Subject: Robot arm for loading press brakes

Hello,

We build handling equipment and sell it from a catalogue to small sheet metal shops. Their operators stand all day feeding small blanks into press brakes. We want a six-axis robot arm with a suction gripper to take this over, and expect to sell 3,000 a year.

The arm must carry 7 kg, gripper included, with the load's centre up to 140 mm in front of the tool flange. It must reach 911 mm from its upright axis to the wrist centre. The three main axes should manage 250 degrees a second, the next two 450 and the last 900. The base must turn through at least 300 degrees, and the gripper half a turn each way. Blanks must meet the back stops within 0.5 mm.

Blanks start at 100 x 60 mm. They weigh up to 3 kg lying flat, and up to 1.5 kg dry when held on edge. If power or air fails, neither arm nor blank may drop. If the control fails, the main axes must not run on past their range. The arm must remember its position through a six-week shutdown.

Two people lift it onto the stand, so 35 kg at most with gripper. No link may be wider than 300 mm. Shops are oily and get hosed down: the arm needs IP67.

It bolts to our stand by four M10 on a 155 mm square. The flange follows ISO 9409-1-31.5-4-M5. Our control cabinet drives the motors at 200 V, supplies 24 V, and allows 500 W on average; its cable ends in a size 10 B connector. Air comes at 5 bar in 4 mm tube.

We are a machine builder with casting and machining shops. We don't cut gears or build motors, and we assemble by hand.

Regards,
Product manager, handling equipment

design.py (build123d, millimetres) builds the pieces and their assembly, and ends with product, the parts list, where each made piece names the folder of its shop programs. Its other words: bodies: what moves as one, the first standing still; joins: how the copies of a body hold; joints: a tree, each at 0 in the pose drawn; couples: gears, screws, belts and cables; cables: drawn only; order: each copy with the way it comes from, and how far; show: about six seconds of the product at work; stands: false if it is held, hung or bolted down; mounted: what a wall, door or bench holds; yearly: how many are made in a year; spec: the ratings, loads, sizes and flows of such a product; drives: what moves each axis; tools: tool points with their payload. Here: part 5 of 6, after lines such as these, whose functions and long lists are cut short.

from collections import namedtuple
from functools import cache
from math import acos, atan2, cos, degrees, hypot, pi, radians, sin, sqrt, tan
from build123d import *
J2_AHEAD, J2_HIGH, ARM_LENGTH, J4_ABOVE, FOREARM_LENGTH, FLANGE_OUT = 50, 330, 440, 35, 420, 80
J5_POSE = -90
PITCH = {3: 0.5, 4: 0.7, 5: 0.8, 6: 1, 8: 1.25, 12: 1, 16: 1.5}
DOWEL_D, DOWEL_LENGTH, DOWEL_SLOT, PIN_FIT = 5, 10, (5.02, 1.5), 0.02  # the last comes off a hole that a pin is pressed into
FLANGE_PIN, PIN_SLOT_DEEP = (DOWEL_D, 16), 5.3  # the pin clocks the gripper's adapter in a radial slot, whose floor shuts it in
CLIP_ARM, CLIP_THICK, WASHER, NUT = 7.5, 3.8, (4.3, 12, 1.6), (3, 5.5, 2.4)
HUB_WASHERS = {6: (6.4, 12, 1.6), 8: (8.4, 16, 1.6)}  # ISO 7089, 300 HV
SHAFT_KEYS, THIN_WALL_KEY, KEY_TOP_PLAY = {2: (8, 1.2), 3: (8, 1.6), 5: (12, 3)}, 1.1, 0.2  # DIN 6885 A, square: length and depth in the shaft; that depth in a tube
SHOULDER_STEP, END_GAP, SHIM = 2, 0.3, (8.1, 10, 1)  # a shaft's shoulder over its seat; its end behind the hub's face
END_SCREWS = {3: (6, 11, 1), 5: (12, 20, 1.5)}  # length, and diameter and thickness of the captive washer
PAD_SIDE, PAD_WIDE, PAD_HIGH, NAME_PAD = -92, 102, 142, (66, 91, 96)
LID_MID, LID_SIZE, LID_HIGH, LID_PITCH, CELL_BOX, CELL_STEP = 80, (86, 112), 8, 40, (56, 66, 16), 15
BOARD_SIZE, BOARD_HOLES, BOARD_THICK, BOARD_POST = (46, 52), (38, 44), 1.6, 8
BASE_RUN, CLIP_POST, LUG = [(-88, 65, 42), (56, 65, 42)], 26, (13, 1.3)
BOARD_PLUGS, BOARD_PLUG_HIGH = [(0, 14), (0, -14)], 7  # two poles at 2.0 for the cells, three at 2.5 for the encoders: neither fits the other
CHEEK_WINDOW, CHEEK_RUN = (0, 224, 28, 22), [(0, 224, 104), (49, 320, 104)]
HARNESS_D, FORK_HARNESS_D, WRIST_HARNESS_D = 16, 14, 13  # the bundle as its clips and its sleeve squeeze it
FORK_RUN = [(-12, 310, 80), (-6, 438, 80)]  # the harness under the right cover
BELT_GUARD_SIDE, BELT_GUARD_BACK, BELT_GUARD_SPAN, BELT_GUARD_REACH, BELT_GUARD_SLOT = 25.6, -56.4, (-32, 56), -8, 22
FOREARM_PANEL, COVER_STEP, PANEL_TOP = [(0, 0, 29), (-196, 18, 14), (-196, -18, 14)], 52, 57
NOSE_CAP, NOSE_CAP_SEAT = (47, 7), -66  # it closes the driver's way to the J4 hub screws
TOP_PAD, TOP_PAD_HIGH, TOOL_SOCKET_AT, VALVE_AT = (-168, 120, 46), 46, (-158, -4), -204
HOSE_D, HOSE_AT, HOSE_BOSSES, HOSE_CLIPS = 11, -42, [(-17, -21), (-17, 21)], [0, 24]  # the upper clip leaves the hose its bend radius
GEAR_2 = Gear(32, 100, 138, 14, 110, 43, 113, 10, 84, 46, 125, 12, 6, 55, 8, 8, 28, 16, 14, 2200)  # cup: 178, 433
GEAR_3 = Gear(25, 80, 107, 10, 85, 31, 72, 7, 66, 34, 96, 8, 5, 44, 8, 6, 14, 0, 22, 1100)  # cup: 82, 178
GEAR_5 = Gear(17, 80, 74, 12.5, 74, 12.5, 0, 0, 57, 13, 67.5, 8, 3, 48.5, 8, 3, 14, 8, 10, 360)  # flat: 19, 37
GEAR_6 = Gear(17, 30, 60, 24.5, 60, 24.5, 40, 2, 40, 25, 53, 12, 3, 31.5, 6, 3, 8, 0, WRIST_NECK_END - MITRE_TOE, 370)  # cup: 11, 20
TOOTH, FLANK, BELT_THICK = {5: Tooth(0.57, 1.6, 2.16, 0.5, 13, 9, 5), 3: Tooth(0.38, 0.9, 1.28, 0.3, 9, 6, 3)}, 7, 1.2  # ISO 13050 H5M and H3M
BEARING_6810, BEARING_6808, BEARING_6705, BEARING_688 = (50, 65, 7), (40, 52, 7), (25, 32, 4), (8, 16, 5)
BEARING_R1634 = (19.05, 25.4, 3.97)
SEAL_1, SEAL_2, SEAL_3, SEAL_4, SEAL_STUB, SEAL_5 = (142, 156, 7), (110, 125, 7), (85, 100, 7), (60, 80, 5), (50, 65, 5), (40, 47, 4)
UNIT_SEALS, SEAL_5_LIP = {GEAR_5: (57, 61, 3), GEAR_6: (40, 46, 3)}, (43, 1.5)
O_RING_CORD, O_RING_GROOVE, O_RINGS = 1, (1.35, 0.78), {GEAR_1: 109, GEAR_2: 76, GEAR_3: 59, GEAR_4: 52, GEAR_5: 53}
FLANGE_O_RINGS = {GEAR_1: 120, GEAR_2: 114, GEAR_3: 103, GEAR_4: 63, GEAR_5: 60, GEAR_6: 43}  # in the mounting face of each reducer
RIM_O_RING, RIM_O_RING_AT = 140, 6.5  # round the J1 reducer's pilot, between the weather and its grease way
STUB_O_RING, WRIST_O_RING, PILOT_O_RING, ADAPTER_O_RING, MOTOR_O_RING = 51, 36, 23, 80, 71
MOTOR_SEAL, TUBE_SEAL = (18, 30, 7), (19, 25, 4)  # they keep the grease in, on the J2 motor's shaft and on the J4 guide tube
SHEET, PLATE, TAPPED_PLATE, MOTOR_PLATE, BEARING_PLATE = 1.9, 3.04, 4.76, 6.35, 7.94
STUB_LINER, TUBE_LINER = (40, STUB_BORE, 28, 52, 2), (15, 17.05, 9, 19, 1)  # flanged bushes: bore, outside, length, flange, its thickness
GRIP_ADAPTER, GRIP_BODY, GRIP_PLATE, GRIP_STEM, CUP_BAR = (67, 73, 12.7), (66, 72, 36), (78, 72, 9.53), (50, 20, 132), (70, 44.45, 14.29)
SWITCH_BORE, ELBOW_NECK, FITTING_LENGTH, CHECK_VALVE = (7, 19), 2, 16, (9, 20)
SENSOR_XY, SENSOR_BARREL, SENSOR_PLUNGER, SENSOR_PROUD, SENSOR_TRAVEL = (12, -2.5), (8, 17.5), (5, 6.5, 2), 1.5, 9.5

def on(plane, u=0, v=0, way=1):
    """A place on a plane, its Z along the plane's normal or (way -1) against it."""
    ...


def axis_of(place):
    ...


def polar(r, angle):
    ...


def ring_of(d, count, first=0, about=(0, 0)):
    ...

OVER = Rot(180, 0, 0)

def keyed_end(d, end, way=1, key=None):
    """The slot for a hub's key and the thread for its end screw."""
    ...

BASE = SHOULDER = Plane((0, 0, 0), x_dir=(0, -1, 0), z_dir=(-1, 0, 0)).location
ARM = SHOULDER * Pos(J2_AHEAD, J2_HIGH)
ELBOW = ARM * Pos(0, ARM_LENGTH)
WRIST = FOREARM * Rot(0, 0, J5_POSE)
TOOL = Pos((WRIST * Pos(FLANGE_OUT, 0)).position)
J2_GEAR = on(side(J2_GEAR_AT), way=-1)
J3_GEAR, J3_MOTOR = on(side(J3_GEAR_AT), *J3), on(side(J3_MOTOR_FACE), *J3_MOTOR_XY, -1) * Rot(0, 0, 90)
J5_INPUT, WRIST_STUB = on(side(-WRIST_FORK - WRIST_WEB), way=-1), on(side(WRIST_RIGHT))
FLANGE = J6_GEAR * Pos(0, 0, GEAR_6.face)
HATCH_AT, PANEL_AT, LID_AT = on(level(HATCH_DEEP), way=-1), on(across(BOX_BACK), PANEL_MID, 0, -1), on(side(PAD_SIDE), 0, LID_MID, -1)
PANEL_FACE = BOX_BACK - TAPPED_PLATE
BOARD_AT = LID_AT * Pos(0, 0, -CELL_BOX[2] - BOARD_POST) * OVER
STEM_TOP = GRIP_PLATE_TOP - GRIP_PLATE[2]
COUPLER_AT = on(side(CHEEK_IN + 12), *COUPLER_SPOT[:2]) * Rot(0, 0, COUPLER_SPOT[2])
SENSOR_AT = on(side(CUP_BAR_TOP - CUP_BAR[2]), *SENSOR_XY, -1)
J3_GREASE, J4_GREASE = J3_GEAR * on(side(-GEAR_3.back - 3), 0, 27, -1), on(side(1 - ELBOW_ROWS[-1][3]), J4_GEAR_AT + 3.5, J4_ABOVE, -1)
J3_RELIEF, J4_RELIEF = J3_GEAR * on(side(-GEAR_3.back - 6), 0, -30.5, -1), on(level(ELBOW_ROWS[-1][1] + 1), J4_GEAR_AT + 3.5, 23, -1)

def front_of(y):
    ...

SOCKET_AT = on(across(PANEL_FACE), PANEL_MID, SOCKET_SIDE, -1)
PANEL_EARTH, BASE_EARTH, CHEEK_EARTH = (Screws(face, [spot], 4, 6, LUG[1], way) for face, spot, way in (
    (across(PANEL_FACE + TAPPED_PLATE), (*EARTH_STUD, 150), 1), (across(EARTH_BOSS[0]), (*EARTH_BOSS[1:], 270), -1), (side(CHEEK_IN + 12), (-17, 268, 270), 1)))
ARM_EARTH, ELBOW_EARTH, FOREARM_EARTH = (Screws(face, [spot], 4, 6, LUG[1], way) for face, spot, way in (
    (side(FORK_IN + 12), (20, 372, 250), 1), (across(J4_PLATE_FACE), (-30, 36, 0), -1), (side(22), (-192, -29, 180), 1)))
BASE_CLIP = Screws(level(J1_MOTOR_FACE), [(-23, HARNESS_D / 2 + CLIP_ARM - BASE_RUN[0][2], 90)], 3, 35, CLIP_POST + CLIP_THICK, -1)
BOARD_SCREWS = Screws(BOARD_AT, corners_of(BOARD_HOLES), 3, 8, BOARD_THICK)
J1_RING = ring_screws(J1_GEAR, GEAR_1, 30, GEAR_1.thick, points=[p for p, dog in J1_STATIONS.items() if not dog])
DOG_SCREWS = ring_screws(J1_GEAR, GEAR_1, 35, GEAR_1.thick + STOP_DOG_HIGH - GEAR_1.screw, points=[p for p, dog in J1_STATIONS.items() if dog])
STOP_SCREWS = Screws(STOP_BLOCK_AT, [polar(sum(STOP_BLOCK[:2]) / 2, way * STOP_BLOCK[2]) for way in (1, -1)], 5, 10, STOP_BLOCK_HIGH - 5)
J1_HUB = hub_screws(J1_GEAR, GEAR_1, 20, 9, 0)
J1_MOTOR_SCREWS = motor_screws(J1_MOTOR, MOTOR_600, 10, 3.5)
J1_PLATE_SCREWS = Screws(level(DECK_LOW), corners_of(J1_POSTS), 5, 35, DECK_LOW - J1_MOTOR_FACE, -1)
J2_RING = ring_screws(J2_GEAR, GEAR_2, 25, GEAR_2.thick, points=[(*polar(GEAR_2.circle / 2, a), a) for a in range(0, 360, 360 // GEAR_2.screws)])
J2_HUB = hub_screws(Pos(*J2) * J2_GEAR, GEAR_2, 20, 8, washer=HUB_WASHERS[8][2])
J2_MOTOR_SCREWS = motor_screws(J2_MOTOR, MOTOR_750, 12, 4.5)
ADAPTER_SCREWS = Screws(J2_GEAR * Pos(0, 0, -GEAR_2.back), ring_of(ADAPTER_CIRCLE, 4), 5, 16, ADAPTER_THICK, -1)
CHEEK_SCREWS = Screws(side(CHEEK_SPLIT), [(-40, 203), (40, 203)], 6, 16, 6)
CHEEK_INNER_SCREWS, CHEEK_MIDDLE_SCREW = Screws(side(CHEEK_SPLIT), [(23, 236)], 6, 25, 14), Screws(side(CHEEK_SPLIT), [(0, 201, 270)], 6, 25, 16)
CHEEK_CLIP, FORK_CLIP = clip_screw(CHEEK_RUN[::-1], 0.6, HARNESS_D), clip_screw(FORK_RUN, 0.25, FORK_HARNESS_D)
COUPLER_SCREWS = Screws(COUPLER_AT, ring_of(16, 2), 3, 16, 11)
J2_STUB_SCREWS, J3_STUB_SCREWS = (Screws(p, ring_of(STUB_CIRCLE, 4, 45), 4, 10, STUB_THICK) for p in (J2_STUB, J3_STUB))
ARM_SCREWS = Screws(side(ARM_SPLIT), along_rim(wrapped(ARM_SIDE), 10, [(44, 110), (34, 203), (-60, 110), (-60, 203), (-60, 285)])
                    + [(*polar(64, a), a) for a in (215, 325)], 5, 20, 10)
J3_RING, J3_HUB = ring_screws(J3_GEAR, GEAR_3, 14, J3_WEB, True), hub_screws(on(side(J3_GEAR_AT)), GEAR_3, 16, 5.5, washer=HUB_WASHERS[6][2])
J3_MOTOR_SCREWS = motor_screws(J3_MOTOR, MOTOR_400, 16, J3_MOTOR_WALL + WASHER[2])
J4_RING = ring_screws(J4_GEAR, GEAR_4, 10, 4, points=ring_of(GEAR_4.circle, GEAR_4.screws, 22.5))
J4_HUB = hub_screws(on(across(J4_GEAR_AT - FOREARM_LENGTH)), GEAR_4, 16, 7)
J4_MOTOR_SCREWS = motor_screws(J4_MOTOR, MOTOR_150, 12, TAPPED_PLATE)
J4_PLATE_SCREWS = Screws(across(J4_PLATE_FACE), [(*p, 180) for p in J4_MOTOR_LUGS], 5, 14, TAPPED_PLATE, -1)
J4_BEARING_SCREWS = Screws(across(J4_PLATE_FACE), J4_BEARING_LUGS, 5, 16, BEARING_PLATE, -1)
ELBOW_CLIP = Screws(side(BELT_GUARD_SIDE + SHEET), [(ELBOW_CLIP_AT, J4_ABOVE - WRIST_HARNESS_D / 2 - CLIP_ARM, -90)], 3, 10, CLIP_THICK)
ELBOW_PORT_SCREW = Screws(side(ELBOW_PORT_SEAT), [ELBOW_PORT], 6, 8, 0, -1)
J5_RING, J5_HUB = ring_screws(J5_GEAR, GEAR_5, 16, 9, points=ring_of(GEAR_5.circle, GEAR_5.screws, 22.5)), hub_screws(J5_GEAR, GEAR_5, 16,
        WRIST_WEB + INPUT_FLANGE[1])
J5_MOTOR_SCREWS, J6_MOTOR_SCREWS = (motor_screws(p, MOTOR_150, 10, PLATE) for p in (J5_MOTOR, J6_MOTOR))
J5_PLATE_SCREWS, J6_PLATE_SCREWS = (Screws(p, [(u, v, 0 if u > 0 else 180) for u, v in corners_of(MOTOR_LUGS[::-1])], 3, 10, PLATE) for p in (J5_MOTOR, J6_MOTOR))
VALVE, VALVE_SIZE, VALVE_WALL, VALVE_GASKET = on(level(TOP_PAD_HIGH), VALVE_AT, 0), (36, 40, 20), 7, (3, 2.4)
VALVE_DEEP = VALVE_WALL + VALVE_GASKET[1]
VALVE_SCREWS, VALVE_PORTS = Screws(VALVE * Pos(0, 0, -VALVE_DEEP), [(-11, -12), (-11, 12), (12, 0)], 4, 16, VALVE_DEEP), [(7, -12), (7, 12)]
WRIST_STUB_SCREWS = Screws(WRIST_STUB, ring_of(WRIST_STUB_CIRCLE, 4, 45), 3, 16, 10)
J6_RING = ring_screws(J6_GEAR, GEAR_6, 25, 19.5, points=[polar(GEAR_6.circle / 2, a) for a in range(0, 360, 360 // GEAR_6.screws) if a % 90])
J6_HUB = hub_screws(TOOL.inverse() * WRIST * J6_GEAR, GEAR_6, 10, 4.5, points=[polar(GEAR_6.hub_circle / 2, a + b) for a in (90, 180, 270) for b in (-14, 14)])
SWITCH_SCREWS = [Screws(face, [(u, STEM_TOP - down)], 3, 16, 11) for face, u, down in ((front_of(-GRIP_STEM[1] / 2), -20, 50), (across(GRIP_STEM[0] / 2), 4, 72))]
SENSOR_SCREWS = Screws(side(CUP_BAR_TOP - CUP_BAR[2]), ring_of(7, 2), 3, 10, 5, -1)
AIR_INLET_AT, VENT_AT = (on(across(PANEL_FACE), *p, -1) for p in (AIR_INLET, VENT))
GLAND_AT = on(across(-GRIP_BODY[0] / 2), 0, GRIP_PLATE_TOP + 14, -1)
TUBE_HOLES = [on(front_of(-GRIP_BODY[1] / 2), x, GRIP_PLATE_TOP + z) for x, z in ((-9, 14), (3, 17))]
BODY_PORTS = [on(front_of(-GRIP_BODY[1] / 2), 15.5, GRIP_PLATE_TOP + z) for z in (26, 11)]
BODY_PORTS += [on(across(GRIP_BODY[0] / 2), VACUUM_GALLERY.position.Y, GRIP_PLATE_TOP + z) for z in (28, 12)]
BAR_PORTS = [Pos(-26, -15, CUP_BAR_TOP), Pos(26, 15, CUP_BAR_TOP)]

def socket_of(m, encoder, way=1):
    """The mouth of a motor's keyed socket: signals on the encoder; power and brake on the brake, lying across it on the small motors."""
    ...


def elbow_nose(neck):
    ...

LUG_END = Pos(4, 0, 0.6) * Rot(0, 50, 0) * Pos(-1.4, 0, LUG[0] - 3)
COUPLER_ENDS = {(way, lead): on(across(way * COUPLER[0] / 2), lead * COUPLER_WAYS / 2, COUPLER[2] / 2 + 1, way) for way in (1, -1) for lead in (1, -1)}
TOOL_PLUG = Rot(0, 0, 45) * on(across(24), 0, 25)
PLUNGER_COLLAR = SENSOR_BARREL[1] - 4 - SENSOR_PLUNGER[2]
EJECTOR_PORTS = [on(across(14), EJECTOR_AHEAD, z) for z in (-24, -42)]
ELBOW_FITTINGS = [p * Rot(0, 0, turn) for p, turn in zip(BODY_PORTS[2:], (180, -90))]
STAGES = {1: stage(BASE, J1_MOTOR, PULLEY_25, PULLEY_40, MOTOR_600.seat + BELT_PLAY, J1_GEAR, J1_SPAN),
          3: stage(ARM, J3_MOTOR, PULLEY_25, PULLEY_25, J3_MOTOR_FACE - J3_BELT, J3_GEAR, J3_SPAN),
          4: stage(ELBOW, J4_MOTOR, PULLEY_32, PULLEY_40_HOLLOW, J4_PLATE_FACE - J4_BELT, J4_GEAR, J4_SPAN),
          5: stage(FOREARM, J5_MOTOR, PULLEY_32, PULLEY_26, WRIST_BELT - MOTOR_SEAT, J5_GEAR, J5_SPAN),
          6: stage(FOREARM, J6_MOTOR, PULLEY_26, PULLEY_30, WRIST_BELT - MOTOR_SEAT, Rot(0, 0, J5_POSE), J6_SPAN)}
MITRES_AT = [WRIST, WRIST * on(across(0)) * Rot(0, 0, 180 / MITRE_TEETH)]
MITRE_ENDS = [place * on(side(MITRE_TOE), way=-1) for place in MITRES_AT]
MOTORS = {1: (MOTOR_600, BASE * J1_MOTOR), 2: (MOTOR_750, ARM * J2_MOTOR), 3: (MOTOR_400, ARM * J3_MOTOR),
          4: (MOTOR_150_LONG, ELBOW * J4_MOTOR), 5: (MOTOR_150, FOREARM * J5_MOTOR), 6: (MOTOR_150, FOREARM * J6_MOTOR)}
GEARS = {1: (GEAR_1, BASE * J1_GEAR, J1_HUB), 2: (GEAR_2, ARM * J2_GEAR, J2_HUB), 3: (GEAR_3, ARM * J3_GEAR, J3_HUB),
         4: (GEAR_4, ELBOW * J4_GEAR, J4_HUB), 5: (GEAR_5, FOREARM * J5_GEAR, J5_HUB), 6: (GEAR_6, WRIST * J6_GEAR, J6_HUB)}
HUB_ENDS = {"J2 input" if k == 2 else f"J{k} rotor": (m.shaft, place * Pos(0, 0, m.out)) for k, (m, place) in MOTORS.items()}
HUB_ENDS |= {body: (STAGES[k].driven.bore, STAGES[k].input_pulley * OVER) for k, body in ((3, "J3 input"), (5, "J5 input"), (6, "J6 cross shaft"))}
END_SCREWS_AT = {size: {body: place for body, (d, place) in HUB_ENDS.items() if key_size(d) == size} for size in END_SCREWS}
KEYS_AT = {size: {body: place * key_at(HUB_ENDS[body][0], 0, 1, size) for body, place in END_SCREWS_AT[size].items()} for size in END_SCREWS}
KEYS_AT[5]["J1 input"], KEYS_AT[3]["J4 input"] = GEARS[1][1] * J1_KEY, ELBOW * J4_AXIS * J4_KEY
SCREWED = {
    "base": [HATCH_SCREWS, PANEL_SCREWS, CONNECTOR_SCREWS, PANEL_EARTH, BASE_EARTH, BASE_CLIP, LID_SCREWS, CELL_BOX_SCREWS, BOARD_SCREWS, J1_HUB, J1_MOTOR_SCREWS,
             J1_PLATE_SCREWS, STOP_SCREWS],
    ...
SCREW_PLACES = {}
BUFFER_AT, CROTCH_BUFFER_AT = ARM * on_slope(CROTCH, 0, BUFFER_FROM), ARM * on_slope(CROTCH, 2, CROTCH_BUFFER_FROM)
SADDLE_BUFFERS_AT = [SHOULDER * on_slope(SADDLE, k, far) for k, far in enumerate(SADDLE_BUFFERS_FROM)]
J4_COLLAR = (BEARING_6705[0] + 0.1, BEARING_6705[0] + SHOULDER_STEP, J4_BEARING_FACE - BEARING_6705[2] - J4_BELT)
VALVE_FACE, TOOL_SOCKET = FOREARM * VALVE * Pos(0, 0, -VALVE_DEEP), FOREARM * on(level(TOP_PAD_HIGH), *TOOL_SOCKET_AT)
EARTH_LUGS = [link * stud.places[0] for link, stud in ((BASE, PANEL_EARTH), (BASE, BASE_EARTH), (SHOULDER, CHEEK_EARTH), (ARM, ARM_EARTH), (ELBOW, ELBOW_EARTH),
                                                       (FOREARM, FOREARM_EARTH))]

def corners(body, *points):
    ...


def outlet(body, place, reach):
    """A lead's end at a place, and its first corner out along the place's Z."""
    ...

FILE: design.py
def cable(d, way, finish="black rubber", bend=24):
    legs = [b - a for (_, a), (_, b) in zip(way, way[1:])]
    turns = [0, *(tan(radians(a.get_angle(b)) / 2) for a, b in zip(legs, legs[1:])), 0]
    fits = [leg.length / (a + b + 1e-6) for leg, a, b in zip(legs, turns, turns[1:])]
    through = [(*way[0], legs[0].normalized())]
    for k, (body, point) in enumerate(way[1:], 1):
        run = turns[k] * min(bend, *fits[k - 1:k + 1])
        for leg, sign in zip(legs[k - 1:k + 1], (-1, 1)):
            spot = point + leg.normalized() * (sign * run)
            if (spot - through[-1][1]).length > 0.5:
                through.append((body, spot, leg.normalized()))
    return {"d": d, "finish": finish, "through": [[body, tuple(spot), tuple(heading)] for body, spot, heading in through]}


# Leads by their diameter: to each motor, to the encoders, to the tool; the air tube and the earth wire
LEAD_D = {1: 6.5, 2: 6.5, 3: 6.5, 4: 5, 5: 5, 6: 5, "signal": 4.5, "tool": 4.5, "air": 4, "earth": 2.5}
# How the leads lie round the earth wire: the bundle's diameter, the angle of its first lead, its leads in turn
Lay = namedtuple("Lay", "d first leads")
# The harness runs from the connector through the hollow of J1, the lined stubs of J2 and J3 and the guide tube of J4. It is laid untwisted
# with each axis in the middle of its range. Free loops in the base and the elbow take up J1 and J3; J4 twists it in the guide tube,
# between the elbow's clip and the forearm's sleeve. Guards keep the elbow's loop off the J4 shaft, pulleys and belt
ELBOW_RUN = [(x, J4_ABOVE, BELT_GUARD_SIDE + SHEET + WRIST_HARNESS_D / 2 + 2) for x in (-20, -68.5)]
HARNESS = [(lay, corner) for lay, way in (
    (Lay(HARNESS_D, -10, ["tool", 5, 4, 3, 6, 2]), corners("base", (PANEL_FACE + TAPPED_PLATE, 65, 26), (-108, 65, 26), *BASE_RUN, (56, 56, -18))),
    (Lay(19, -10, ["tool", 5, 4, 3, 6, 2, "signal", "air"]), corners("base", (0, 50, 0)) + corners("shoulder", (0, CHEEK_WINDOW[1], 0))),
    (Lay(15, 30, ["tool", 5, 4, 3, 6, "air"]), corners("shoulder", *CHEEK_RUN) + corners("upper arm", (0, 11, 59), (-12, 185, 52))),
    (Lay(FORK_HARNESS_D, 20, ["tool", 5, 4, 6, "signal", "air"]), corners("upper arm", *FORK_RUN) + corners("elbow", (0, 0, 34), (115, 12, 34), (115, 54, 34))),
    (Lay(WRIST_HARNESS_D, 30, ["tool", 5, 6, "signal", "air"]), corners("elbow", *ELBOW_RUN, (ELBOW_RUN[1][0], J4_ABOVE, 0)) + corners("forearm", (-224, 0, 0))))
    for corner in way]


def lane(lead):
    """One lead's corners, as far as it runs in the harness."""
    points, wide, way = [p for _, (_, p) in HARNESS], Vector(0, 0, 1), []
    legs = [(b - a).normalized() for a, b in zip(points, points[1:])]
    for (lay, (body, point)), come, go in zip(HARNESS, legs[:1] + legs, legs + legs[-1:]):
        if lead == "earth":
            way.append((body, point))
        elif lead in lay.leads:
            shares, k = [LEAD_D[other] / (lay.d - LEAD_D[other]) for other in lay.leads], lay.leads.index(lead)
            u, v = polar((lay.d - LEAD_D[lead]) / 2, lay.first + 360 * (sum(shares[:k]) + (shares[k] - shares[0]) / 2) / sum(shares))
            aside = wide * u + come.cross(wide) * v
            way.append((body, point + aside - come * (aside.dot(go) / (1 + come.dot(go)))))
        wide -= (come + go) * (wide.dot(go) / (1 + come.dot(go)))
    return way


def motor_plug(k, encoder, reach, aside=(0, 0)):
    m, place = MOTORS[k]
    return outlet(MOTOR_BODIES[k - 1], place * socket_of(m, encoder, -1 if k == 6 else 1) * Pos(*aside), reach)


def coupler_plug(way, lead, reach):
    return outlet("shoulder", SHOULDER * COUPLER_AT * COUPLER_ENDS[way, lead], reach)


def power_lead(k, way):
    return cable(LEAD_D[k], way + motor_plug(k, False, 3.5 * LEAD_D[k])[::-1], POWER_JACKET)


def encoder_plug(k, way):
    """The leads that come (way -1) and go on (way 1) are joined inside the encoder's plug, so that pulling it cuts off no other."""
    return motor_plug(k, True, 3.4 * LEAD_D["signal"], (way * LEAD_D["signal"] / 2, 0))[::way]


def signal_lead(way):
    return cable(LEAD_D["signal"], way, SIGNAL_JACKET)


def lug(k, way, reach=9):
    """The earth wires that come (way -1) and go on (way 1) share a lug."""
    return outlet(LUG_BODIES[k], EARTH_LUGS[k] * LUG_END, reach)[::way]


def earth_wire(way):
    return cable(LEAD_D["earth"], way, EARTH_WIRE)


def earth_contact(aside, reach):
    return outlet("base", BASE * SOCKET_AT * Pos(26, aside, -TAPPED_PLATE) * OVER, reach)


def from_hose(aside, up, *points):
    return corners("tool", (-GRIP_BODY[0] / 2, aside, GLAND_AT.position.Z + up), *points)


def port(place, out, reach=14):
    return outlet("tool", TOOL * place * Pos(0, 0, out), reach)


POWER_JACKET, SIGNAL_JACKET, EARTH_WIRE = "#e07020 rubber", "#2f7d4a rubber", "#9ab52a rubber"
MOTOR_BODIES = ["base", "upper arm", "upper arm", "elbow", "forearm", "forearm"]
LUG_BODIES = ["base", "base", "shoulder", "upper arm", "elbow", "forearm"]
SIGNAL_LANE, EARTH_LANE = lane("signal"), lane("earth")
BOARD_PLUGS_AT = [BASE * BOARD_AT * Pos(*p, BOARD_THICK + BOARD_PLUG_HIGH) for p in BOARD_PLUGS]
HOSE_SIDE, HOSE_MOUTH = PANEL_TOP + TAPPED_PLATE + HOSE_D / 2 + 2, corners("forearm", (-106, 58, 26))
AIR_OUTLETS = [outlet("forearm", VALVE_FACE * Pos(*p) * elbow_nose(VALVE_DEEP), 10) for p in VALVE_PORTS]
SIDE_NOSES, EJECTOR_AT = [p * elbow_nose(ELBOW_NECK) for p in ELBOW_FITTINGS], Pos(0, 0, STEM_TOP)
SENSOR_LEAD = on(front_of(4), 0, SENSOR_AT.position.Z - SENSOR_SCREWS.grip / 2, -1)
SWITCH_ENDS = [s.places[0] * on(front_of(0), 0, SWITCH_BORE[0], way) for s in SWITCH_SCREWS for way in (-1, 1)]

CABLES = [
    power_lead(1, corners("base", (PANEL_FACE + TAPPED_PLATE, 52, 26), (-108, 52, 26), (-88, 48, 42), (-5, 36, 44))),
    cable(LEAD_D[2], lane(2) + corners("shoulder", (10, 225, 101)) + coupler_plug(-1, 1, 10)[::-1], POWER_JACKET),
    power_lead(2, coupler_plug(1, 1, 12) + corners("shoulder", (61, 323, 104)) + corners("upper arm", (11, 9, 59), (16, 112, 52), (-22, 112, 18))),
    power_lead(3, lane(3)),
    power_lead(4, lane(4) + corners("elbow", (24.5, 38, 24))),
    power_lead(5, lane(5) + corners("forearm", (-181, -24, 18.5))),
    power_lead(6, lane(6)),
    signal_lead(corners("base", (PANEL_FACE + TAPPED_PLATE, 50, 16), (-107, 50, 16), (-88, 36, 38), (-18, 24, 36)) + encoder_plug(1, -1)),
    signal_lead(encoder_plug(1, 1) + SIGNAL_LANE[:2] + corners("shoulder", (9, 218.5, 101)) + coupler_plug(-1, -1, 12)[::-1]),
    signal_lead(coupler_plug(1, -1, 14) + corners("shoulder", (66, 328, 104)) + corners("upper arm", (16, 2, 59), (30, 72, 52), (0, 72, 40)) + encoder_plug(2, -1)),
    signal_lead(encoder_plug(2, 1) + corners("upper arm", (-14, 170, 38)) + encoder_plug(3, -1)),
    signal_lead(encoder_plug(3, 1) + corners("upper arm", (-14, 239, 55)) + SIGNAL_LANE[2:7] + corners("elbow", (46, 40, 44), (43, -13, 44)) + encoder_plug(4, -1)[1:]),
    signal_lead(encoder_plug(4, 1) + corners("elbow", (-17, -18, 30)) + SIGNAL_LANE[7:] + corners("forearm", (-183, -32, 8), (-124, -34, 17))
                + encoder_plug(5, -1)),
    signal_lead(encoder_plug(5, 1) + encoder_plug(6, -1)),
    cable(LEAD_D["tool"], lane("tool") + corners("forearm", (-191, 0, 12), (-191, TOP_PAD_HIGH - VALVE_DEEP - VALVE_SIZE[2], 12)), "grey rubber"),
    cable(LEAD_D["tool"], corners("forearm", (VALVE_AT + VALVE_SIZE[0] / 2, 24, 12), (-176, 24, 12)) + outlet("forearm", TOOL_SOCKET * OVER * Pos(0, 0, 8), 14)[::-1],
          "grey rubber"),
    cable(LEAD_D["air"], outlet("base", BASE * AIR_INLET_AT * OVER * Pos(0, 0, 16), 6) + corners("base", (-86, 50, -41), (-26, 50, -41)) + lane("air")
          + corners("forearm", (VALVE_AT, 0, 0), (VALVE_AT, TOP_PAD_HIGH - VALVE_DEEP - VALVE_SIZE[2] / 2, 0)), "#2b7fd4 plastic"),
    earth_wire(earth_contact(8, 15) + lug(0, -1, 7)),
    earth_wire(earth_contact(-6, 12) + corners("base", (-97, 116, 2), (-97, 139, -4), (-100, 139, -36), (-108, 122, -34)) + lug(1, -1)),
    earth_wire(EARTH_LANE[:8] + lug(2, -1)),
    earth_wire(lug(2, 1) + corners("shoulder", (8, 240, 104)) + EARTH_LANE[8:12] + lug(3, -1)),
    earth_wire(lug(3, 1) + corners("upper arm", (-9, 350, 80)) + EARTH_LANE[12:17] + corners("elbow", (-60, *ELBOW_RUN[1][1:])) + lug(4, -1, 37)),
    earth_wire(lug(4, 1, 42) + corners("elbow", (ELBOW_RUN[1][0], J4_ABOVE, 24)) + EARTH_LANE[18:] + corners("forearm", (-224, -14, 32)) + lug(5, -1)),
    cable(2.5, corners("base", (26, LID_MID, PAD_SIDE + CELL_BOX[2]), (26, LID_MID, -52)) + outlet("base", BOARD_PLUGS_AT[0], 9)[::-1], "#c0281e rubber"),
    cable(2.5, outlet("base", BOARD_PLUGS_AT[1], 12) + corners("base", (-16, 22, -34)) + motor_plug(1, True, 14, (0, 3))[::-1], "#c0281e rubber"),

    cable(HOSE_D, HOSE_MOUTH + corners("forearm", (HOSE_AT, 64, HOSE_SIDE))
          + corners("wrist", (165, HOSE_AT, HOSE_SIDE), (223, -44, 81), (223, 26, 110), (160, 18, 106)) + port(GLAND_AT, 0, 50)[::-1], bend=34),
    cable(5, outlet("forearm", TOOL_SOCKET * TOOL_PLUG, 28) + corners("forearm", (-112, 58, 13)) + HOSE_MOUTH),
    cable(4, AIR_OUTLETS[0] + corners("forearm", (-160, 53, 17), (-130, 55, 17)) + HOSE_MOUTH),
    cable(4, AIR_OUTLETS[1] + corners("forearm", (-134, 52, -12)) + HOSE_MOUTH),
    cable(4, from_hose(0, 2.7) + port(TUBE_HOLES[1], -GRIP_BODY[1] / 2, 68) + corners("tool", (28, -58, -70)) + port(EJECTOR_AT * EJECTOR_PORTS[0], 0)[::-1]),  # supply
    cable(4, from_hose(-2.8, -0.5) + port(TUBE_HOLES[0], 3 - GRIP_BODY[1] / 2, 76) + port(SIDE_NOSES[0], 0, 44)[::-1], bend=14),  # blow-off
    cable(4, port(SIDE_NOSES[1], 0) + port(EJECTOR_AT * EJECTOR_PORTS[1], CHECK_VALVE[1], 15)[::-1]),  # vacuum, to the gallery and on to each row of cups
    cable(4, port(BODY_PORTS[0], FITTING_LENGTH, 14) + corners("tool", (-33, -60, -20), (-28, -50, -64)) + port(SWITCH_ENDS[0], SWITCH_BORE[1])[::-1]),
    cable(4, port(SWITCH_ENDS[1], SWITCH_BORE[1], 8) + port(BAR_PORTS[0], FITTING_LENGTH)[::-1]),
    cable(4, port(BODY_PORTS[1], FITTING_LENGTH, 19) + corners("tool", (40, -56, -62)) + port(SWITCH_ENDS[2], SWITCH_BORE[1], 26)[::-1]),
    cable(4, port(SWITCH_ENDS[3], SWITCH_BORE[1], 5) + port(BAR_PORTS[1], FITTING_LENGTH, 5)[::-1]),
    cable(2, from_hose(1, -3, (-18, 1, -31), (-2.4, 15, -31), (-2.4, 15, -63), (-35, 15, -66), (-37, -16, -80), (-37, -16, -110), (-27, -16, -110)), bend=7),
    cable(2, from_hose(3, -1.5, (-18, 3, -30), (0, 17.5, -29), (0, 17.5, -70), (31, 21, -90), (31, 21, -124), (31, 11, -124)), bend=7),
    cable(2, from_hose(1, -0.6, (-16, 1, -29), (2.4, 15, -28), (2.4, 15, -150), (0, 28, -176)) + port(SENSOR_LEAD, 0, 24)[::-1], bend=7)]

# ======== The product

YELLOW, GREY, CAST, DIE_CAST, WROUGHT = "#f4d60c paint", "#46484b paint", "aluminium A356", "aluminium A380", "aluminium 6061-T6"
MADE = {
    (CAST, GREY): ["Base"],
    (CAST, YELLOW): ["Shoulder housing", "Shoulder cheek", "Upper arm", "Upper arm side", "Elbow housing", "Forearm", "Wrist housing"],
    (DIE_CAST, YELLOW): ["Shoulder cover", "Shoulder cap", "Arm cover right", "Arm cover left", "Elbow cover", "Forearm cover"],
    ("ABS", "#3a3c3f plastic"): ["Battery lid"],
    ("rubber NBR", "black rubber"): ["Bottom gasket", "Connector gasket", "Lid gasket", "Shoulder gasket", "Cap gasket", "Arm gasket", "Elbow gasket",
                                     "Forearm gasket", "Valve gasket", "Elbow buffer", "Crotch buffer", "Shoulder buffer"],
    (WROUGHT, GREY): ["Connector plate"],
    ("steel DC01", "zinc steel"): ["Wrist motor plate"],
    ("aluminium 5052-H32", "aluminium"): ["Bottom plate", "Tube guard", "Stem foot", "Belt guard"],
    (WROUGHT, "black paint"): ["Hose bracket", "Gripper body"],
    (WROUGHT, "aluminium"): ["J1 motor plate", "J2 motor adapter", "J4 motor plate", "J5 bearing housing", "Gripper adapter", "Gripper plate", "Gripper stem",
                             "Cup bar", "Pulley 40 5M", "Pulley 25 5M", "Pulley 32 3M", "Hollow pulley 40 3M", "Pulley 26 3M", "Pulley 30 3M",
                             "J4 bearing plate", "Shaft guard"],
    ("alloy steel 42CrMo4", "steel"): ["Hollow stub", "Wrist stub", "J4 drive shaft", "J5 input shaft", "J6 cross shaft", "Tool flange", "Stop block", "Stop dog"],
    ("acetal (POM)", "white plastic"): ["J1 guide tube"],
    ("stainless steel 304", "steel"): ["J4 guide tube"],
    ("FR4", "green plastic"): ["Backup board"]}


def thread(d, place, length, male=False):
    return {"male": male, "d": d, "pitch": PITCH[d], "from": tuple(place.position), "to": tuple((place * Pos(0, 0, -length)).position)}


def bought(name, finish, material, grams, threads=()):
    return {"bought": name, "finish": finish, "material": material, "grams": grams, "threads": list(threads)}


def stud(d, length):
    return [thread(d, Location(), length, True)]


def end_thread(*shaft_end):
    hole = keyed_end(*shaft_end)[1]
    return [thread(hole.d, hole.place, hole.depth)]


PIECES = {name: {"folder": name.lower().replace(" ", "_"), "material": material, "finish": finish} for (material, finish), names in MADE.items() for name in names}
# The nylon patch runs all round the thread: it locks the screw and seals a thread that goes through.
PIECES |= {f"Screw M{size}x{length}, nylon patch": {"bought": f"ISO4762 M{size}x{length}", "finish": "blackened steel"} for size, length in SCREW_PLACES}
PIECES |= {
    "Button screw, nylon patch": {"bought": "ISO7380 M6x20", "finish": "brass"},
    "Nut": {"bought": f"ISO4032 M{NUT[0]}"},
    "Cell": {"bought": "CELL AA"},
    "Set screw M4, nylon patch": {"bought": "ISO4026 M4x4"},
    "Gallery plug, nylon patch": {"bought": "ISO4026 M6x5"},
    "Washer": bought("heavy washer DIN 7349 M4", "zinc steel", "steel", 1.2),
    "Shim": bought("shim ring {} x {} x {}".format(*SHIM), "steel", "steel", 0.2),
    "Circlip": bought("circlip DIN 471 45 x 1.75", "blackened steel", "spring steel", 8) | {"flexible": True},
    "Spacer": bought("spacer sleeve 5.3 x 22 x 22.5", "aluminium", "aluminium", 22),
    "J4 spacer": bought("spacer sleeve {} x {} x {}".format(*J4_COLLAR), "steel", "steel", 4),
    "Stop buffer": bought("urethane sleeve 16 x 12 x 8, wall 2, 90 Shore A", "black rubber", "polyurethane rubber", 1),
    "Stub liner": bought("flanged cable bush {} x {} x {}".format(*STUB_LINER), "white plastic", "POM", 12),

    "Tube liner": bought("flanged cable bush {} x {} x {}".format(*TUBE_LINER), "white plastic", "POM", 0.7),
    "Nose cap": bought("rubber-coated sealing cap {} x {}".format(*NOSE_CAP), "black rubber", "rubber NBR", 12),
    "Clip post": bought("spacer sleeve 3.2 x 7 x 26", "aluminium", "aluminium", 2),
    "Robot connector": bought("bulkhead connector size 10 B, two levers, flange gasket, keyed modular insert, 400 V 16 A, IP67", "grey paint", "aluminium", 170),
    "J2 connector": bought("keyed in-line connector with mounting foot, 6 poles 250 V 15 A and 6 signal poles", "black plastic", "PA6", 14),
    "Vent": bought("membrane vent M5, IP67", "steel", "stainless steel", 2, stud(5, 5)),
    "Grease plug": bought("sealing plug M5 with bonded washer", "zinc steel", "steel", 2, stud(5, 5)),
    "Battery box": bought("panel holder for 4 AA cells, 6 V", "black plastic", "ABS", 25,
                          [thread(3, LID_AT.inverse() * p, BOARD_POST) for p in BOARD_SCREWS.places]),
    "Valve block": bought("manifold with two 2/2 solenoid valves 24 V 0.4 W and a push-in inlet", "aluminium", "aluminium", 60,
                          [thread(d, Pos(*p), 8) for d, points in ((4, VALVE_SCREWS.points), (5, VALVE_PORTS)) for p in points]),
    "Air outlet": bought("long swivel push-in elbow M5 for 4 mm tube", "black plastic", "PBT", 7, stud(5, 4)),
    "Elbow fitting": bought("swivel push-in elbow M5 for 4 mm tube", "#1c2a44 plastic", "PBT", 5, stud(5, 4)),
    "Air inlet": bought("push-in bulkhead union M12 x 1 for 4 mm tube, with sealing ring", "zinc steel", "brass", 15, stud(12, 10)),
    "Earth lug": bought("toothed ring terminal M4 for one or two wires of 1.5 mm2", "zinc steel", "copper", 1.3),
    "Harness sleeve": bought("slit cable grommet 13 x 17 x 14", "black rubber", "rubber NBR", 2),
    "Harness clip": bought(f"cushioned P-clip {HARNESS_D} mm", "black plastic", "PA6", 3),
    "Fork clip": bought(f"cushioned P-clip {FORK_HARNESS_D} mm", "black plastic", "PA6", 2),
    "Elbow clip": bought(f"cushioned P-clip {WRIST_HARNESS_D} mm", "black plastic", "PA6", 2),
    "Fitting": bought("push-in fitting M5 for 4 mm tube", "#1c2a44 plastic", "PBT", 3, stud(5, 3.5)),
    "Tool connector": bought("12-pin keyed socket M16 with angled plug, 24 V 2 A, IP67", "zinc steel", "zinc", 45, stud(16, 8)),
    "Hose clip": bought("P-clip for 11 mm conduit", "black plastic", "PA6", 2),
    "Hose gland": bought("conduit gland M16 with bend relief", "black plastic", "PA6", 10, stud(16, 8)),
    "Ejector": bought("in-line vacuum ejector with silencer, 5 bar, -85 kPa", "aluminium", "aluminium", 45, [thread(5, EJECTOR_PORTS[1], 5)]),
    "Check valve": bought("vacuum non-return valve M5, push-in for 4 mm tube", "#1c2a44 plastic", "PBT", 4, stud(5, 3.5)),
    "Vacuum switch": bought("in-line vacuum switch 24 V", "black plastic", "PBT", 12),
    "Cup nipple": bought("suction cup nipple M5", "aluminium", "aluminium", 4, stud(5, 3.5)),
    "Suction cup": bought("bellows suction cup 22 mm, ribbed inside for oiled sheet", "#3b3f9c rubber", "rubber NBR", 3),
    "Mitre gear": bought("mitre bevel gear module 1, 20 teeth, bore 8 with a keyway, hardened", "steel", "steel", 16)}
for name, grams in (("Sheet sensor", 4), ("Sensor plunger", 0.5)):
    PIECES[name] = bought(f"Hall sensor 24 V with sprung plunger, 1 N, switching at 1 of {SENSOR_TRAVEL} mm", "black plastic", "PBT", grams)
for name, size in (("Dowel", (DOWEL_D, DOWEL_LENGTH)), ("Flange pin", FLANGE_PIN)):
    PIECES[name] = {"bought": "ISO2338 {}x{}".format(*size)}
for size in HUB_WASHERS:
    PIECES[f"Washer M{size}"] = {"bought": f"ISO7089 M{size}"}
for size, (length, _) in SHAFT_KEYS.items():
    PIECES[f"Key {size}"] = bought(f"parallel key DIN 6885 A {size} x {size} x {length}", "steel", "steel", round(size ** 2 * length / 138, 1))
for size, (length, d, thick) in END_SCREWS.items():
    PIECES[f"End screw M{size}, nylon patch"] = bought(f"button screw M{size} x {length} with captive washer {d} x {thick}", "zinc steel", "steel",
                                                       round(size ** 3 / 21, 1), stud(size, length - thick))
for name, size in (("J1", SEAL_1), ("J2", SEAL_2), ("J3", SEAL_3), ("J4", SEAL_4), ("J5", SEAL_5), ("J5 hub", UNIT_SEALS[GEAR_5]), ("J6", UNIT_SEALS[GEAR_6]),
                   ("Stub", SEAL_STUB), ("J2 input", MOTOR_SEAL), ("J4 input", TUBE_SEAL)):
    PIECES[f"{name} seal"] = bought("radial shaft seal {} x {} x {}".format(*size), "black rubber", "rubber NBR", size[1] * size[2] // 35)
for name, bore in (*((f"J{k}", bore) for k, bore in enumerate(O_RINGS.values(), 1)), *((f"J{k} flange", bore) for k, bore in enumerate(FLANGE_O_RINGS.values(), 1)),
                   ("J1 rim", RIM_O_RING), ("Adapter", ADAPTER_O_RING), ("Motor", MOTOR_O_RING), ("Stub", STUB_O_RING), ("Wrist", WRIST_O_RING),
                   ("Pilot", PILOT_O_RING)):
    PIECES[f"{name} O-ring"] = bought(f"O-ring {bore} x {O_RING_CORD}", "black rubber", "rubber NBR", round(bore / 330, 2))
for number, size, grams in ((6810, BEARING_6810, 50), (6808, BEARING_6808, 32), (6705, BEARING_6705, 7), (688, BEARING_688, 4), ("R1634", BEARING_R1634, 4)):
    for ring in ("outer", "inner"):
        PIECES[f"Bearing {number} {ring}"] = bought("ball bearing {} 2RS C3, {} x {} x {}".format(number, *size), "steel", "steel", grams / 2)
for k, (m, _) in MOTORS.items():
    name = f"J{k} AC servo motor {m.watts} W 200 V, {m.watts / 314:.2f} N m, 6000 rpm, with 24 V brake {m.brake_nm} N m and absolute encoder"
    PIECES[f"J{k} stator"] = bought(name, "black paint", "steel", 0.58 * m.grams, [thread(m.screw, Pos(*p), 10) for p in ring_of(m.circle, 4, 45)])
    PIECES[f"J{k} rotor"] = bought(name, "steel", "steel", 0.2 * m.grams, end_thread(m.shaft, m.out))
    PIECES[f"J{k} brake"] = bought(name, "blackened steel", "steel", 0.18 * m.grams)
    PIECES[f"J{k} encoder"] = bought(name, "#c0281e plastic", "PBT", 0.04 * m.grams)
for k, (g, _, hub) in GEARS.items():
    name = f"J{k} strain wave reducer size {g.size}, {g.ratio}:1, high-torque unit with crossed roller bearing"
    tapped, place = {2: (ADAPTER_SCREWS, J2_GEAR), 3: (J3_RING, J3_GEAR)}.get(k, (None, None))
    PIECES[f"J{k} reducer housing"] = bought(name, "blackened steel", "steel", 0.5 * g.grams,
                                             [thread(tapped.size, place.inverse() * p, tapped.thread) for p in tapped.places] if tapped else [])
    PIECES[f"J{k} reducer hub"] = bought(name, "steel", "steel", 0.32 * g.grams, [thread(hub.size, Pos(*p, g.face), hub.thread) for p in hub.points])
    PIECES[f"J{k} crossed roller bearing"] = bought(name, "steel", "steel", round(g.hub ** 3 / 33000, 1))
    PIECES[f"J{k} wave generator"] = bought(name, "steel", "steel", 0.15 * g.grams, end_thread(g.shaft, -g.out, -1) if k in (3, 6) else [])
PIECES["J3 reducer housing"]["threads"] += [thread(5, J3_GEAR.inverse() * place, 5.5) for place in (J3_GREASE, J3_RELIEF)]
for k, s in STAGES.items():
    (a, pitch, _), b = s.driver, s.driven.teeth
    teeth = round(2 * s.span / pitch + (a + b) / 2 + ((a - b) / 2 / pi) ** 2 * pitch / s.span)
    PIECES[f"J{k} belt"] = bought(f"toothed belt {teeth * pitch} {pitch}M, {TOOTH[pitch].belt} mm wide", "black rubber", "rubber CR", teeth // 10)


def motor_parts(k):
    return [f"J{k} {part}-1" for part in ("stator", "brake", "encoder", "rotor")]


def gear_parts(k):
    return [f"J{k} {part}-1" for part in ("reducer housing", "crossed roller bearing", "reducer hub", "wave generator")]


def copies(name, *numbers):
    return [f"{name}-{n}" for n in numbers]


def one_each(*names):
    return [f"{name}-1" for name in names]


def stub_parts(k):
    return [f"{name}-{k}" for name in ("Hollow stub", "Stub O-ring", "Stub liner", "Bearing 6810 inner")]


KEYS = {body: f"Key {size}-{k}" for size, places in KEYS_AT.items() for k, body in enumerate(places, 1)}
END_SCREW_OF = {body: f"End screw M{size}, nylon patch-{k}" for size, places in END_SCREWS_AT.items() for k, body in enumerate(places, 1)}
MITRE_SCREWS = copies("End screw M3, nylon patch", *(len(END_SCREWS_AT[3]) + k for k in (1, 2)))
J2_WASHERS, J3_WASHERS = (copies(f"Washer M{g.hub_screw}", *range(1, g.hub_screws + 1)) for g in (GEAR_2, GEAR_3))

BODIES = {
    "base": ["Base-1"],
    "shoulder": [*one_each("Shoulder housing", "Shoulder cheek", "Shoulder gasket", "Shoulder cover", "Cap gasket", "Shoulder cap", "J1 guide tube", "J2 seal",
                           "J2 reducer hub", "J2 O-ring", "J2 connector", "Harness clip", "Stop dog", "J1 flange O-ring", "J1 rim O-ring"),
                 *stub_parts(1), *gear_parts(1)[:2], *copies("Dowel", 1, 2, 6), *copies("Shoulder buffer", 1, 2), *copies("Grease plug", 3, 4, 8), *J2_WASHERS,
                 "Earth lug-3"],
    "upper arm": [*one_each("Upper arm", "Upper arm side", "J2 motor adapter", "Arm cover right", "Arm cover left", "Elbow buffer", "Crotch buffer",
                            "Bearing 6810 outer", "Stub seal", "J3 belt", "Fork clip", "J2 flange O-ring", "J3 flange O-ring", "Adapter O-ring", "Motor O-ring",
                            "J2 input seal"),
                  *copies("Arm gasket", 1, 2), *copies("Dowel", 3, 4), *copies("Washer", 1, 2, 3, 4), *stub_parts(2), *copies("Grease plug", 5, 9), "Earth lug-4",
                  *gear_parts(2)[:2], *gear_parts(3)[:2], *motor_parts(2)[:3], *motor_parts(3)[:3]],
    "elbow": [*one_each("Elbow housing", "Elbow gasket", "Elbow cover", "J4 motor plate", "J3 reducer hub", "J3 O-ring", "J3 seal", "J4 seal", "Bearing 6705 outer",
                        "J4 belt", "J4 bearing plate", "Shaft guard", "Belt guard", "Elbow clip", "Nut", "J4 flange O-ring"),
              "Bearing 6810 outer-2", "Stub seal-2", "Dowel-7", *copies("Grease plug", 6, 10), "Earth lug-5", *J3_WASHERS, *gear_parts(4)[:2], *motor_parts(4)[:3]],
    "forearm": [*one_each("Forearm", "J4 guide tube", "Tube liner", "J4 reducer hub", "J4 O-ring", "J5 reducer hub", "J5 O-ring", "J5 bearing housing", "Valve block",
                          "Valve gasket", "Harness sleeve", "Nose cap", "Bearing R1634 inner", "Tool connector", "Hose bracket", "J5 seal", "Bearing 6808 outer",
                          "J5 belt", "J6 belt"),
                *(c for name in ("Forearm gasket", "Forearm cover", "Wrist motor plate", "Air outlet", "Hose clip", "Bearing 688 outer") for c in copies(name, 1, 2)),
                "Dowel-8", "Earth lug-6", "Pilot O-ring-2", *motor_parts(5)[:3], *motor_parts(6)[:3]],
    "wrist": [*one_each("Wrist housing", "Wrist stub", "Wrist O-ring", "Pilot O-ring", "J5 flange O-ring", "J6 flange O-ring", "J5 hub seal", "J6 seal", "Bearing 6808 inner"),
              *copies("Grease plug", 1, 2), *copies("Bearing 688 outer", 3, 4), *gear_parts(5)[:2], *gear_parts(6)[:2]],
    "tool": [*one_each("Tool flange", "Flange pin", "J6 reducer hub", "Gripper adapter", "Gripper body", "Gripper plate", "Tube guard", "Gripper stem", "Stem foot",
                       "Cup bar", "Hose gland", "Ejector", "Check valve", "Sheet sensor"),
             *copies("Dowel", *range(9, 17)), *copies("Vacuum switch", 1, 2), *copies("Cup nipple", *range(1, 6)), *copies("Suction cup", *range(1, 6)),
             *copies("Gallery plug, nylon patch", *range(1, 6)), *copies("Button screw, nylon patch", 1, 2, 3, 4), *copies("Fitting", 1, 2, 3, 4),
             *copies("Elbow fitting", 1, 2), *copies("Set screw M4, nylon patch", 1, 2)],
    "plunger": ["Sensor plunger-1"],
    "J1 rotor": ["J1 rotor-1", "Pulley 25 5M-1"],
    "J1 input": ["J1 wave generator-1", "Pulley 40 5M-1", "Circlip-1"],
    "J2 input": ["J2 rotor-1", "J2 wave generator-1"],
    "J3 rotor": ["J3 rotor-1", "Pulley 25 5M-2"],
    "J3 input": ["J3 wave generator-1", "Pulley 25 5M-3"],
    "J4 rotor": ["J4 rotor-1", "Pulley 32 3M-1"],
    "J4 input": one_each("J4 wave generator", "Hollow pulley 40 3M", "J4 drive shaft", "J4 spacer", "Bearing 6705 inner", "Bearing R1634 outer", "J4 input seal"),
    "J5 rotor": ["J5 rotor-1", "Pulley 32 3M-2"],
    "J5 input": ["J5 wave generator-1", "Pulley 26 3M-1", "J5 input shaft-1", "Shim-1", *copies("Bearing 688 inner", 1, 2)],
    "J6 rotor": ["J6 rotor-1", "Pulley 26 3M-2"],
    "J6 cross shaft": ["J6 cross shaft-1", "Pulley 30 3M-1", "Mitre gear-1", "Key 2-1", MITRE_SCREWS[0], *copies("Shim", 2, 3), *copies("Bearing 688 inner", 3, 4)],
    "J6 input": ["J6 wave generator-1", "Mitre gear-2", "Key 2-2", MITRE_SCREWS[1], "Shim-4"]}
for body, joints in SCREWED.items():
    BODIES[body] += [name for joint in joints for name in joint.names]
for body, name in (*KEYS.items(), *END_SCREW_OF.items()):
    BODIES[body].append(name)

UP, DOWN, LEFT, RIGHT, FRONT, BACK = (0, 0, 1), (0, 0, -1), (1, 0, 0), (-1, 0, 0), (0, -1, 0), (0, 1, 0)  # the robot's own left and right


def hinge(name, fixed, moves, place, axis=None, span=None):
    return {"name": name, "type": "hinge", "on": fixed, "moves": moves, "at": tuple(place.position),
            "axis": tuple(axis or axis_of(place))} | ({"range": span} if span else {})


# Ranges count from the pose as drawn, J3 against the upper arm. They are the bare robot's: with this gripper the controller's
# limits are drawn in, to 200 degrees each way at J6 for the hose, and at J3 and J5 where the gripper would meet the arm.
# J1, J2 and J3 have buffered stops a little beyond both ends of their ranges.
JOINTS = [hinge("J1", "base", "shoulder", GEARS[1][1], UP, [-170, 170]), hinge("J2", "shoulder", "upper arm", ARM, LEFT, [-100, 145]),
          hinge("J3", "upper arm", "elbow", ELBOW, RIGHT, [-70, 210]), hinge("J4", "elbow", "forearm", GEARS[4][1], FRONT, [-190, 190]),
          hinge("J5", "forearm", "wrist", WRIST, RIGHT, [-125 - J5_POSE, 125 - J5_POSE]), hinge("J6", "wrist", "tool", WRIST * FLANGE, DOWN, [-360, 360]),
          hinge("J6 cross shaft", "wrist", "J6 cross shaft", WRIST * WRIST_STUB, RIGHT)]
JOINTS += [hinge(f"J{k} input", JOINTS[k - 1]["moves" if k == 2 else "on"], f"J{k} input", GEARS[k][1], JOINTS[k - 1]["axis"]) for k in GEARS]
JOINTS += [hinge(f"J{k} rotor", MOTOR_BODIES[k - 1], f"J{k} rotor", MOTORS[k][1], JOINTS[min(k, 5) - 1]["axis"]) for k in STAGES]
JOINTS += [{"name": "plunger", "type": "slide", "on": "tool", "moves": "plunger", "at": tuple((TOOL * SENSOR_AT * Pos(0, 0, PLUNGER_COLLAR)).position), "axis": UP,
            "range": [0, SENSOR_TRAVEL]}]

COUPLES = [{"follows": f"J{k} input", "drive": f"J{k}", "ratio": g.ratio if k == 2 else -g.ratio, "unit": True,
            "between": [f"J{k} wave generator-1", f"J{k} reducer {'hub' if k in (3, 4, 6) else 'housing'}-1"]}
           for k, (g, _, _) in GEARS.items()]
COUPLES += [{"follows": "J6 cross shaft", "drive": "J6 input", "ratio": -1, "between": ["Mitre gear-1", "Mitre gear-2"]}]
# The J6 belt passes J5, so its rotor also turns 30/26 of J5's angle, which the controller adds; the couple gives J6's share alone
COUPLES += [{"follows": f"J{k} rotor", "drive": driven, "between": [BODIES[f"J{k} rotor"][1], BODIES[driven][1]], "belt": f"J{k} belt-1"}
            for k in STAGES for driven in [f"J{k} input" if k < 6 else "J6 cross shaft"]]

# Seals, the cap and the grommet are 0.3 and bushes 0.05 over their bores, and are drawn at their fitted size
PRESSED = {"Base-1": ["J1 seal-1", "Dowel-5"], "Stop block-1": ["Stop buffer-1"], "J2 stator-1": ["J2 input seal-1"], "J4 wave generator-1": ["J4 input seal-1"],
           "Shoulder housing-1": ["J2 seal-1", *copies("Dowel", 1, 2, 6)], "Upper arm-1": copies("Dowel", 3, 4),
           "Upper arm side-1": ["Bearing 6810 outer-1", "Stub seal-1"], "Hollow stub-1": ["Stub liner-1"], "Hollow stub-2": ["Stub liner-2"],
           "Elbow housing-1": ["Bearing 6810 outer-2", "Stub seal-2", "J3 seal-1", "J4 seal-1", "Dowel-7"], "J4 bearing plate-1": ["Bearing 6705 outer-1"],
           "J4 drive shaft-1": ["J4 wave generator-1"], "Hollow pulley 40 3M-1": ["Bearing R1634 outer-1"], "J4 guide tube-1": ["Tube liner-1"],
           "Forearm-1": [*one_each("Bearing 6808 outer", "J5 seal", "Nose cap", "Harness sleeve"), "Dowel-8"],
           "J5 input shaft-1": [*copies("Bearing 688 inner", 1, 2), "J5 wave generator-1"], "J5 reducer housing-1": ["J5 hub seal-1"],
           "J6 cross shaft-1": copies("Bearing 688 inner", 3, 4), "J6 reducer housing-1": ["J6 seal-1"],
           "Tool flange-1": ["Flange pin-1"], "Gripper adapter-1": copies("Dowel", 9, 10), "Gripper plate-1": copies("Dowel", 11, 12, 13, 14),
           "Cup bar-1": copies("Dowel", 15, 16)}
JOINS = [[part, host, "press"] for host, parts in PRESSED.items() for part in parts]
# The hollow pulley drives by its key; retaining compound keeps it against its spacer. The two narrow gaskets are self-adhesive
GLUED = {"Upper arm-1": ["Elbow buffer-1", "Crotch buffer-1"], "Shoulder housing-1": copies("Shoulder buffer", 1, 2), "Forearm-1": ["J4 guide tube-1"],
         "J4 drive shaft-1": ["Hollow pulley 40 3M-1"], "J4 reducer housing-1": ["Shaft guard-1"], "Base-1": ["Bottom gasket-1", "Connector gasket-1"]}
JOINS += [[part, host, "glue"] for host, parts in GLUED.items() for part in parts] + [["Circlip-1", "J1 wave generator-1", "snap"]]
JOINS += [[f"Suction cup-{k}", f"Cup nipple-{k}", "snap"] for k in range(1, 6)] + [[f"Cell-{k}", "Battery box-1", "snap"] for k in range(1, 5)]


def put(names, way=None, travel=40):
    return {"put": [names] if isinstance(names, str) else names} | ({"from": tuple(way), "travel": travel} if way else {})


def drive(joint):
    return put(joint.names, joint.way, joint.length + 2)


def group(name, *steps):
    return {"group": name, "steps": list(steps)}


def bearing(number, k, way):
    return put([f"Bearing {number} outer-{k}", f"Bearing {number} inner-{k}"], way, 25)


def key_in(body):
    return put(KEYS[body], axis_of((KEYS_AT[3] | KEYS_AT[5])[body]), 20)


def hub_on(body):
    way = axis_of(HUB_ENDS[body][1])
    return put(BODIES[body][1], way, 25), put(END_SCREW_OF[body], way, 15)


def belt_on(k, driven):
    """The belt goes onto the motor's pulley, with the motor slack in its slots; the driven pulley slides into it."""
    return put(f"J{k} belt-1", axis_of(MOTORS[k][1])), *hub_on(driven)


def mitre_on(k):
    way = axis_of(MITRE_ENDS[k - 1])
    return put(f"Key 2-{k}", Plane(MITRES_AT[k - 1]).x_dir, 20), put(f"Mitre gear-{k}", way), put(MITRE_SCREWS[k - 1], way, 15)


# The J2 motor goes in with its two leads plugged; they and the harness are drawn through the stubs before the clips and the connector panel go on.
ORDER = [
    put("Base-1"), put(["Dowel-5", "Stop block-1"], UP, 50), drive(STOP_SCREWS), put("Stop buffer-1", UP), put("J1 seal-1", UP),
    group("J1 gear", put(gear_parts(1)), put(["J1 flange O-ring-1", "J1 rim O-ring-1"], UP)),
    group("turret", put("Shoulder housing-1"), put("J2 seal-1", RIGHT), put(copies("Dowel", 1, 2, 6), RIGHT),
          *(put(f"Shoulder buffer-{k}", axis_of(place)) for k, place in enumerate(SADDLE_BUFFERS_AT, 1)), put("J1 guide tube-1", DOWN),
          put("@J1 gear", DOWN, 100), drive(J1_RING), put("Stop dog-1", DOWN), drive(DOG_SCREWS), put("J1 O-ring-1", DOWN, 50),
          key_in("J1 input"), put("Pulley 40 5M-1", DOWN, 30), put("Circlip-1", DOWN, 20)),
    put("@turret", UP, 100), drive(J1_HUB), put("J1 belt-1", DOWN, 140),
    group("J1 drive", put("J1 motor plate-1"), put(motor_parts(1), DOWN), drive(J1_MOTOR_SCREWS), key_in("J1 rotor"), *hub_on("J1 rotor")),
    put(copies("Spacer", 1, 2, 3, 4), DOWN, 140), put("@J1 drive", DOWN, 140), drive(J1_PLATE_SCREWS),

    group("J2 motor", put("J2 motor adapter-1"), put("Motor O-ring-1", RIGHT), put(motor_parts(2), RIGHT), drive(J2_MOTOR_SCREWS), put("J2 input seal-1", LEFT),
          key_in("J2 input"), *hub_on("J2 input")),
    group("J2 drive", put(gear_parts(2)[:3]), put(["J2 flange O-ring-1", "Adapter O-ring-1"], RIGHT), put("@J2 motor", RIGHT), drive(ADAPTER_SCREWS)),
    group("J3 motor", put(motor_parts(3)), key_in("J3 rotor"), *hub_on("J3 rotor")), group("J3 gear", put(gear_parts(3)), put("J3 flange O-ring-1", LEFT), key_in("J3 input")),
    group("arm", put("Upper arm-1"), put(copies("Dowel", 3, 4), RIGHT), put("Elbow buffer-1", axis_of(BUFFER_AT)), put("Crotch buffer-1", axis_of(CROTCH_BUFFER_AT)),
          put("@J2 drive", LEFT, 160), drive(J2_RING), put("J2 O-ring-1", LEFT), put("@J3 gear", RIGHT), drive(J3_RING), put("J3 O-ring-1", RIGHT),
          put("@J3 motor", RIGHT, 140), put(copies("Washer", 1, 2, 3, 4), LEFT), drive(J3_MOTOR_SCREWS), *belt_on(3, "J3 input")),
    put("@arm", RIGHT, 30), put(J2_WASHERS, LEFT), drive(J2_HUB),

    group("J4 gear", put(gear_parts(4)), put(["J4 flange O-ring-1", "J4 input seal-1"], BACK), put("J4 drive shaft-1", BACK), put("Shaft guard-1", BACK, 190)),
    group("elbow", put("Elbow housing-1"), put(["J3 seal-1", "Dowel-7"], LEFT), drive(ELBOW_PORT_SCREW)),
    put("@elbow", RIGHT, 40), put(J3_WASHERS, RIGHT, 90), drive(J3_HUB), bearing(6810, 2, RIGHT), put("Stub seal-2", RIGHT), put("@J4 gear", FRONT, 230),
    drive(J4_RING), put(["J4 seal-1", "J4 O-ring-1", "Pilot O-ring-2"], FRONT),
    group("J4 bearing", put("J4 bearing plate-1"), bearing(6705, 1, FRONT)),
    put("@J4 bearing", BACK), drive(J4_BEARING_SCREWS), put("J4 spacer-1", BACK), put(KEYS["J4 input"]) | {"path": [[0, 0, 5], [0, 40, 0]]},
    group("J4 drive", put("J4 motor plate-1"), put(motor_parts(4), FRONT), drive(J4_MOTOR_SCREWS), key_in("J4 rotor"), *hub_on("J4 rotor")),
    put("@J4 drive", BACK, 120), put("J4 belt-1", BACK), put("Hollow pulley 40 3M-1", BACK), drive(J4_PLATE_SCREWS),

    group("forearm", put("Forearm-1"), put(["J4 guide tube-1", "Dowel-8"], BACK), put("J5 seal-1", RIGHT), bearing(6808, 1, RIGHT)),
    put("@forearm", FRONT, 240), drive(J4_HUB), bearing("R1634", 1, BACK), put("Tube liner-1", BACK), put("Harness sleeve-1", FRONT, 300), put("Nose cap-1", FRONT, 120),
    group("J6 gear", put(gear_parts(6)), put("J6 seal-1", DOWN), put(["J6 flange O-ring-1", "Shim-4"], UP, 50), *mitre_on(2)),
    group("J5 gear", put(gear_parts(5)[:3]), put("J5 flange O-ring-1", RIGHT)),
    group("flange", put("Tool flange-1"), put("Flange pin-1", DOWN)),  # pressed on the bench, over a hollow anvil; the pin then clocks it on the hub
    group("wrist", put("Wrist housing-1"), put("@J6 gear", DOWN, 50), drive(J6_RING), put("@flange", DOWN), drive(J6_HUB),
          put("@J5 gear", LEFT), drive(J5_RING), put(["J5 hub seal-1", "J5 O-ring-1"], LEFT), put("Pilot O-ring-1", RIGHT)),
    put("@wrist", FRONT, 100),
    group("J5 input", put("J5 bearing housing-1"), bearing(688, 1, RIGHT), put("J5 input shaft-1", LEFT), bearing(688, 2, LEFT), put("J5 wave generator-1", RIGHT),
          put("Shim-1", LEFT), key_in("J5 input")),
    put("@J5 input", LEFT), drive(J5_HUB),
    group("cross shaft", put("Wrist stub-1"), bearing(688, 3, LEFT), put("J6 cross shaft-1", RIGHT), bearing(688, 4, RIGHT), put(["Wrist O-ring-1", "Shim-3"], LEFT),
          *mitre_on(1), put("Shim-2", RIGHT), key_in("J6 cross shaft")),
    put("@cross shaft", RIGHT, 50), drive(WRIST_STUB_SCREWS),
    group("valves", put("Valve block-1"), put("Valve gasket-1", UP)),
    put("@valves") | {"path": [[0, 0, -10], [-70, 0, 0]]}, drive(VALVE_SCREWS), put(copies("Air outlet", 1, 2), UP), put("Tool connector-1", UP),
    group("J5 drive", put("Wrist motor plate-1"), put(motor_parts(5), RIGHT), drive(J5_MOTOR_SCREWS), key_in("J5 rotor"), *hub_on("J5 rotor")),
    put("@J5 drive", LEFT, 100), drive(J5_PLATE_SCREWS), *belt_on(5, "J5 input"),
    group("J6 drive", put("Wrist motor plate-2"), put(motor_parts(6), LEFT), drive(J6_MOTOR_SCREWS), key_in("J6 rotor"), *hub_on("J6 rotor")),
    put("@J6 drive", RIGHT, 100), drive(J6_PLATE_SCREWS), *belt_on(6, "J6 cross shaft"),

    group("cable side", put("Upper arm side-1"), bearing(6810, 1, RIGHT), put("Stub seal-1", RIGHT)),
    put("@cable side", RIGHT, 30), put(ARM_SCREWS.names, RIGHT, 70), put("Shoulder cheek-1", RIGHT), drive(CHEEK_SCREWS), drive(CHEEK_INNER_SCREWS), drive(CHEEK_MIDDLE_SCREW),
    put(copies("Stub O-ring", 1, 2), RIGHT), put(copies("Hollow stub", 1, 2), RIGHT), drive(J2_STUB_SCREWS), drive(J3_STUB_SCREWS), put(copies("Stub liner", 1, 2), RIGHT),
    put(one_each("Harness clip", "Fork clip", "J2 connector"), RIGHT), drive(CHEEK_CLIP), drive(FORK_CLIP), drive(COUPLER_SCREWS),
    put("Clip post-1", DOWN, 110), put("Harness clip-2", DOWN, 110), drive(BASE_CLIP),
    put(copies("Earth lug", 3, 4, 6), RIGHT), drive(CHEEK_EARTH), drive(ARM_EARTH), drive(FOREARM_EARTH),
    put(copies("Earth lug", 2, 5), BACK), drive(BASE_EARTH), drive(ELBOW_EARTH),
    group("belt guard", put("Belt guard-1"), put("Elbow clip-1", RIGHT), drive(ELBOW_CLIP), put("Nut-1", LEFT)),
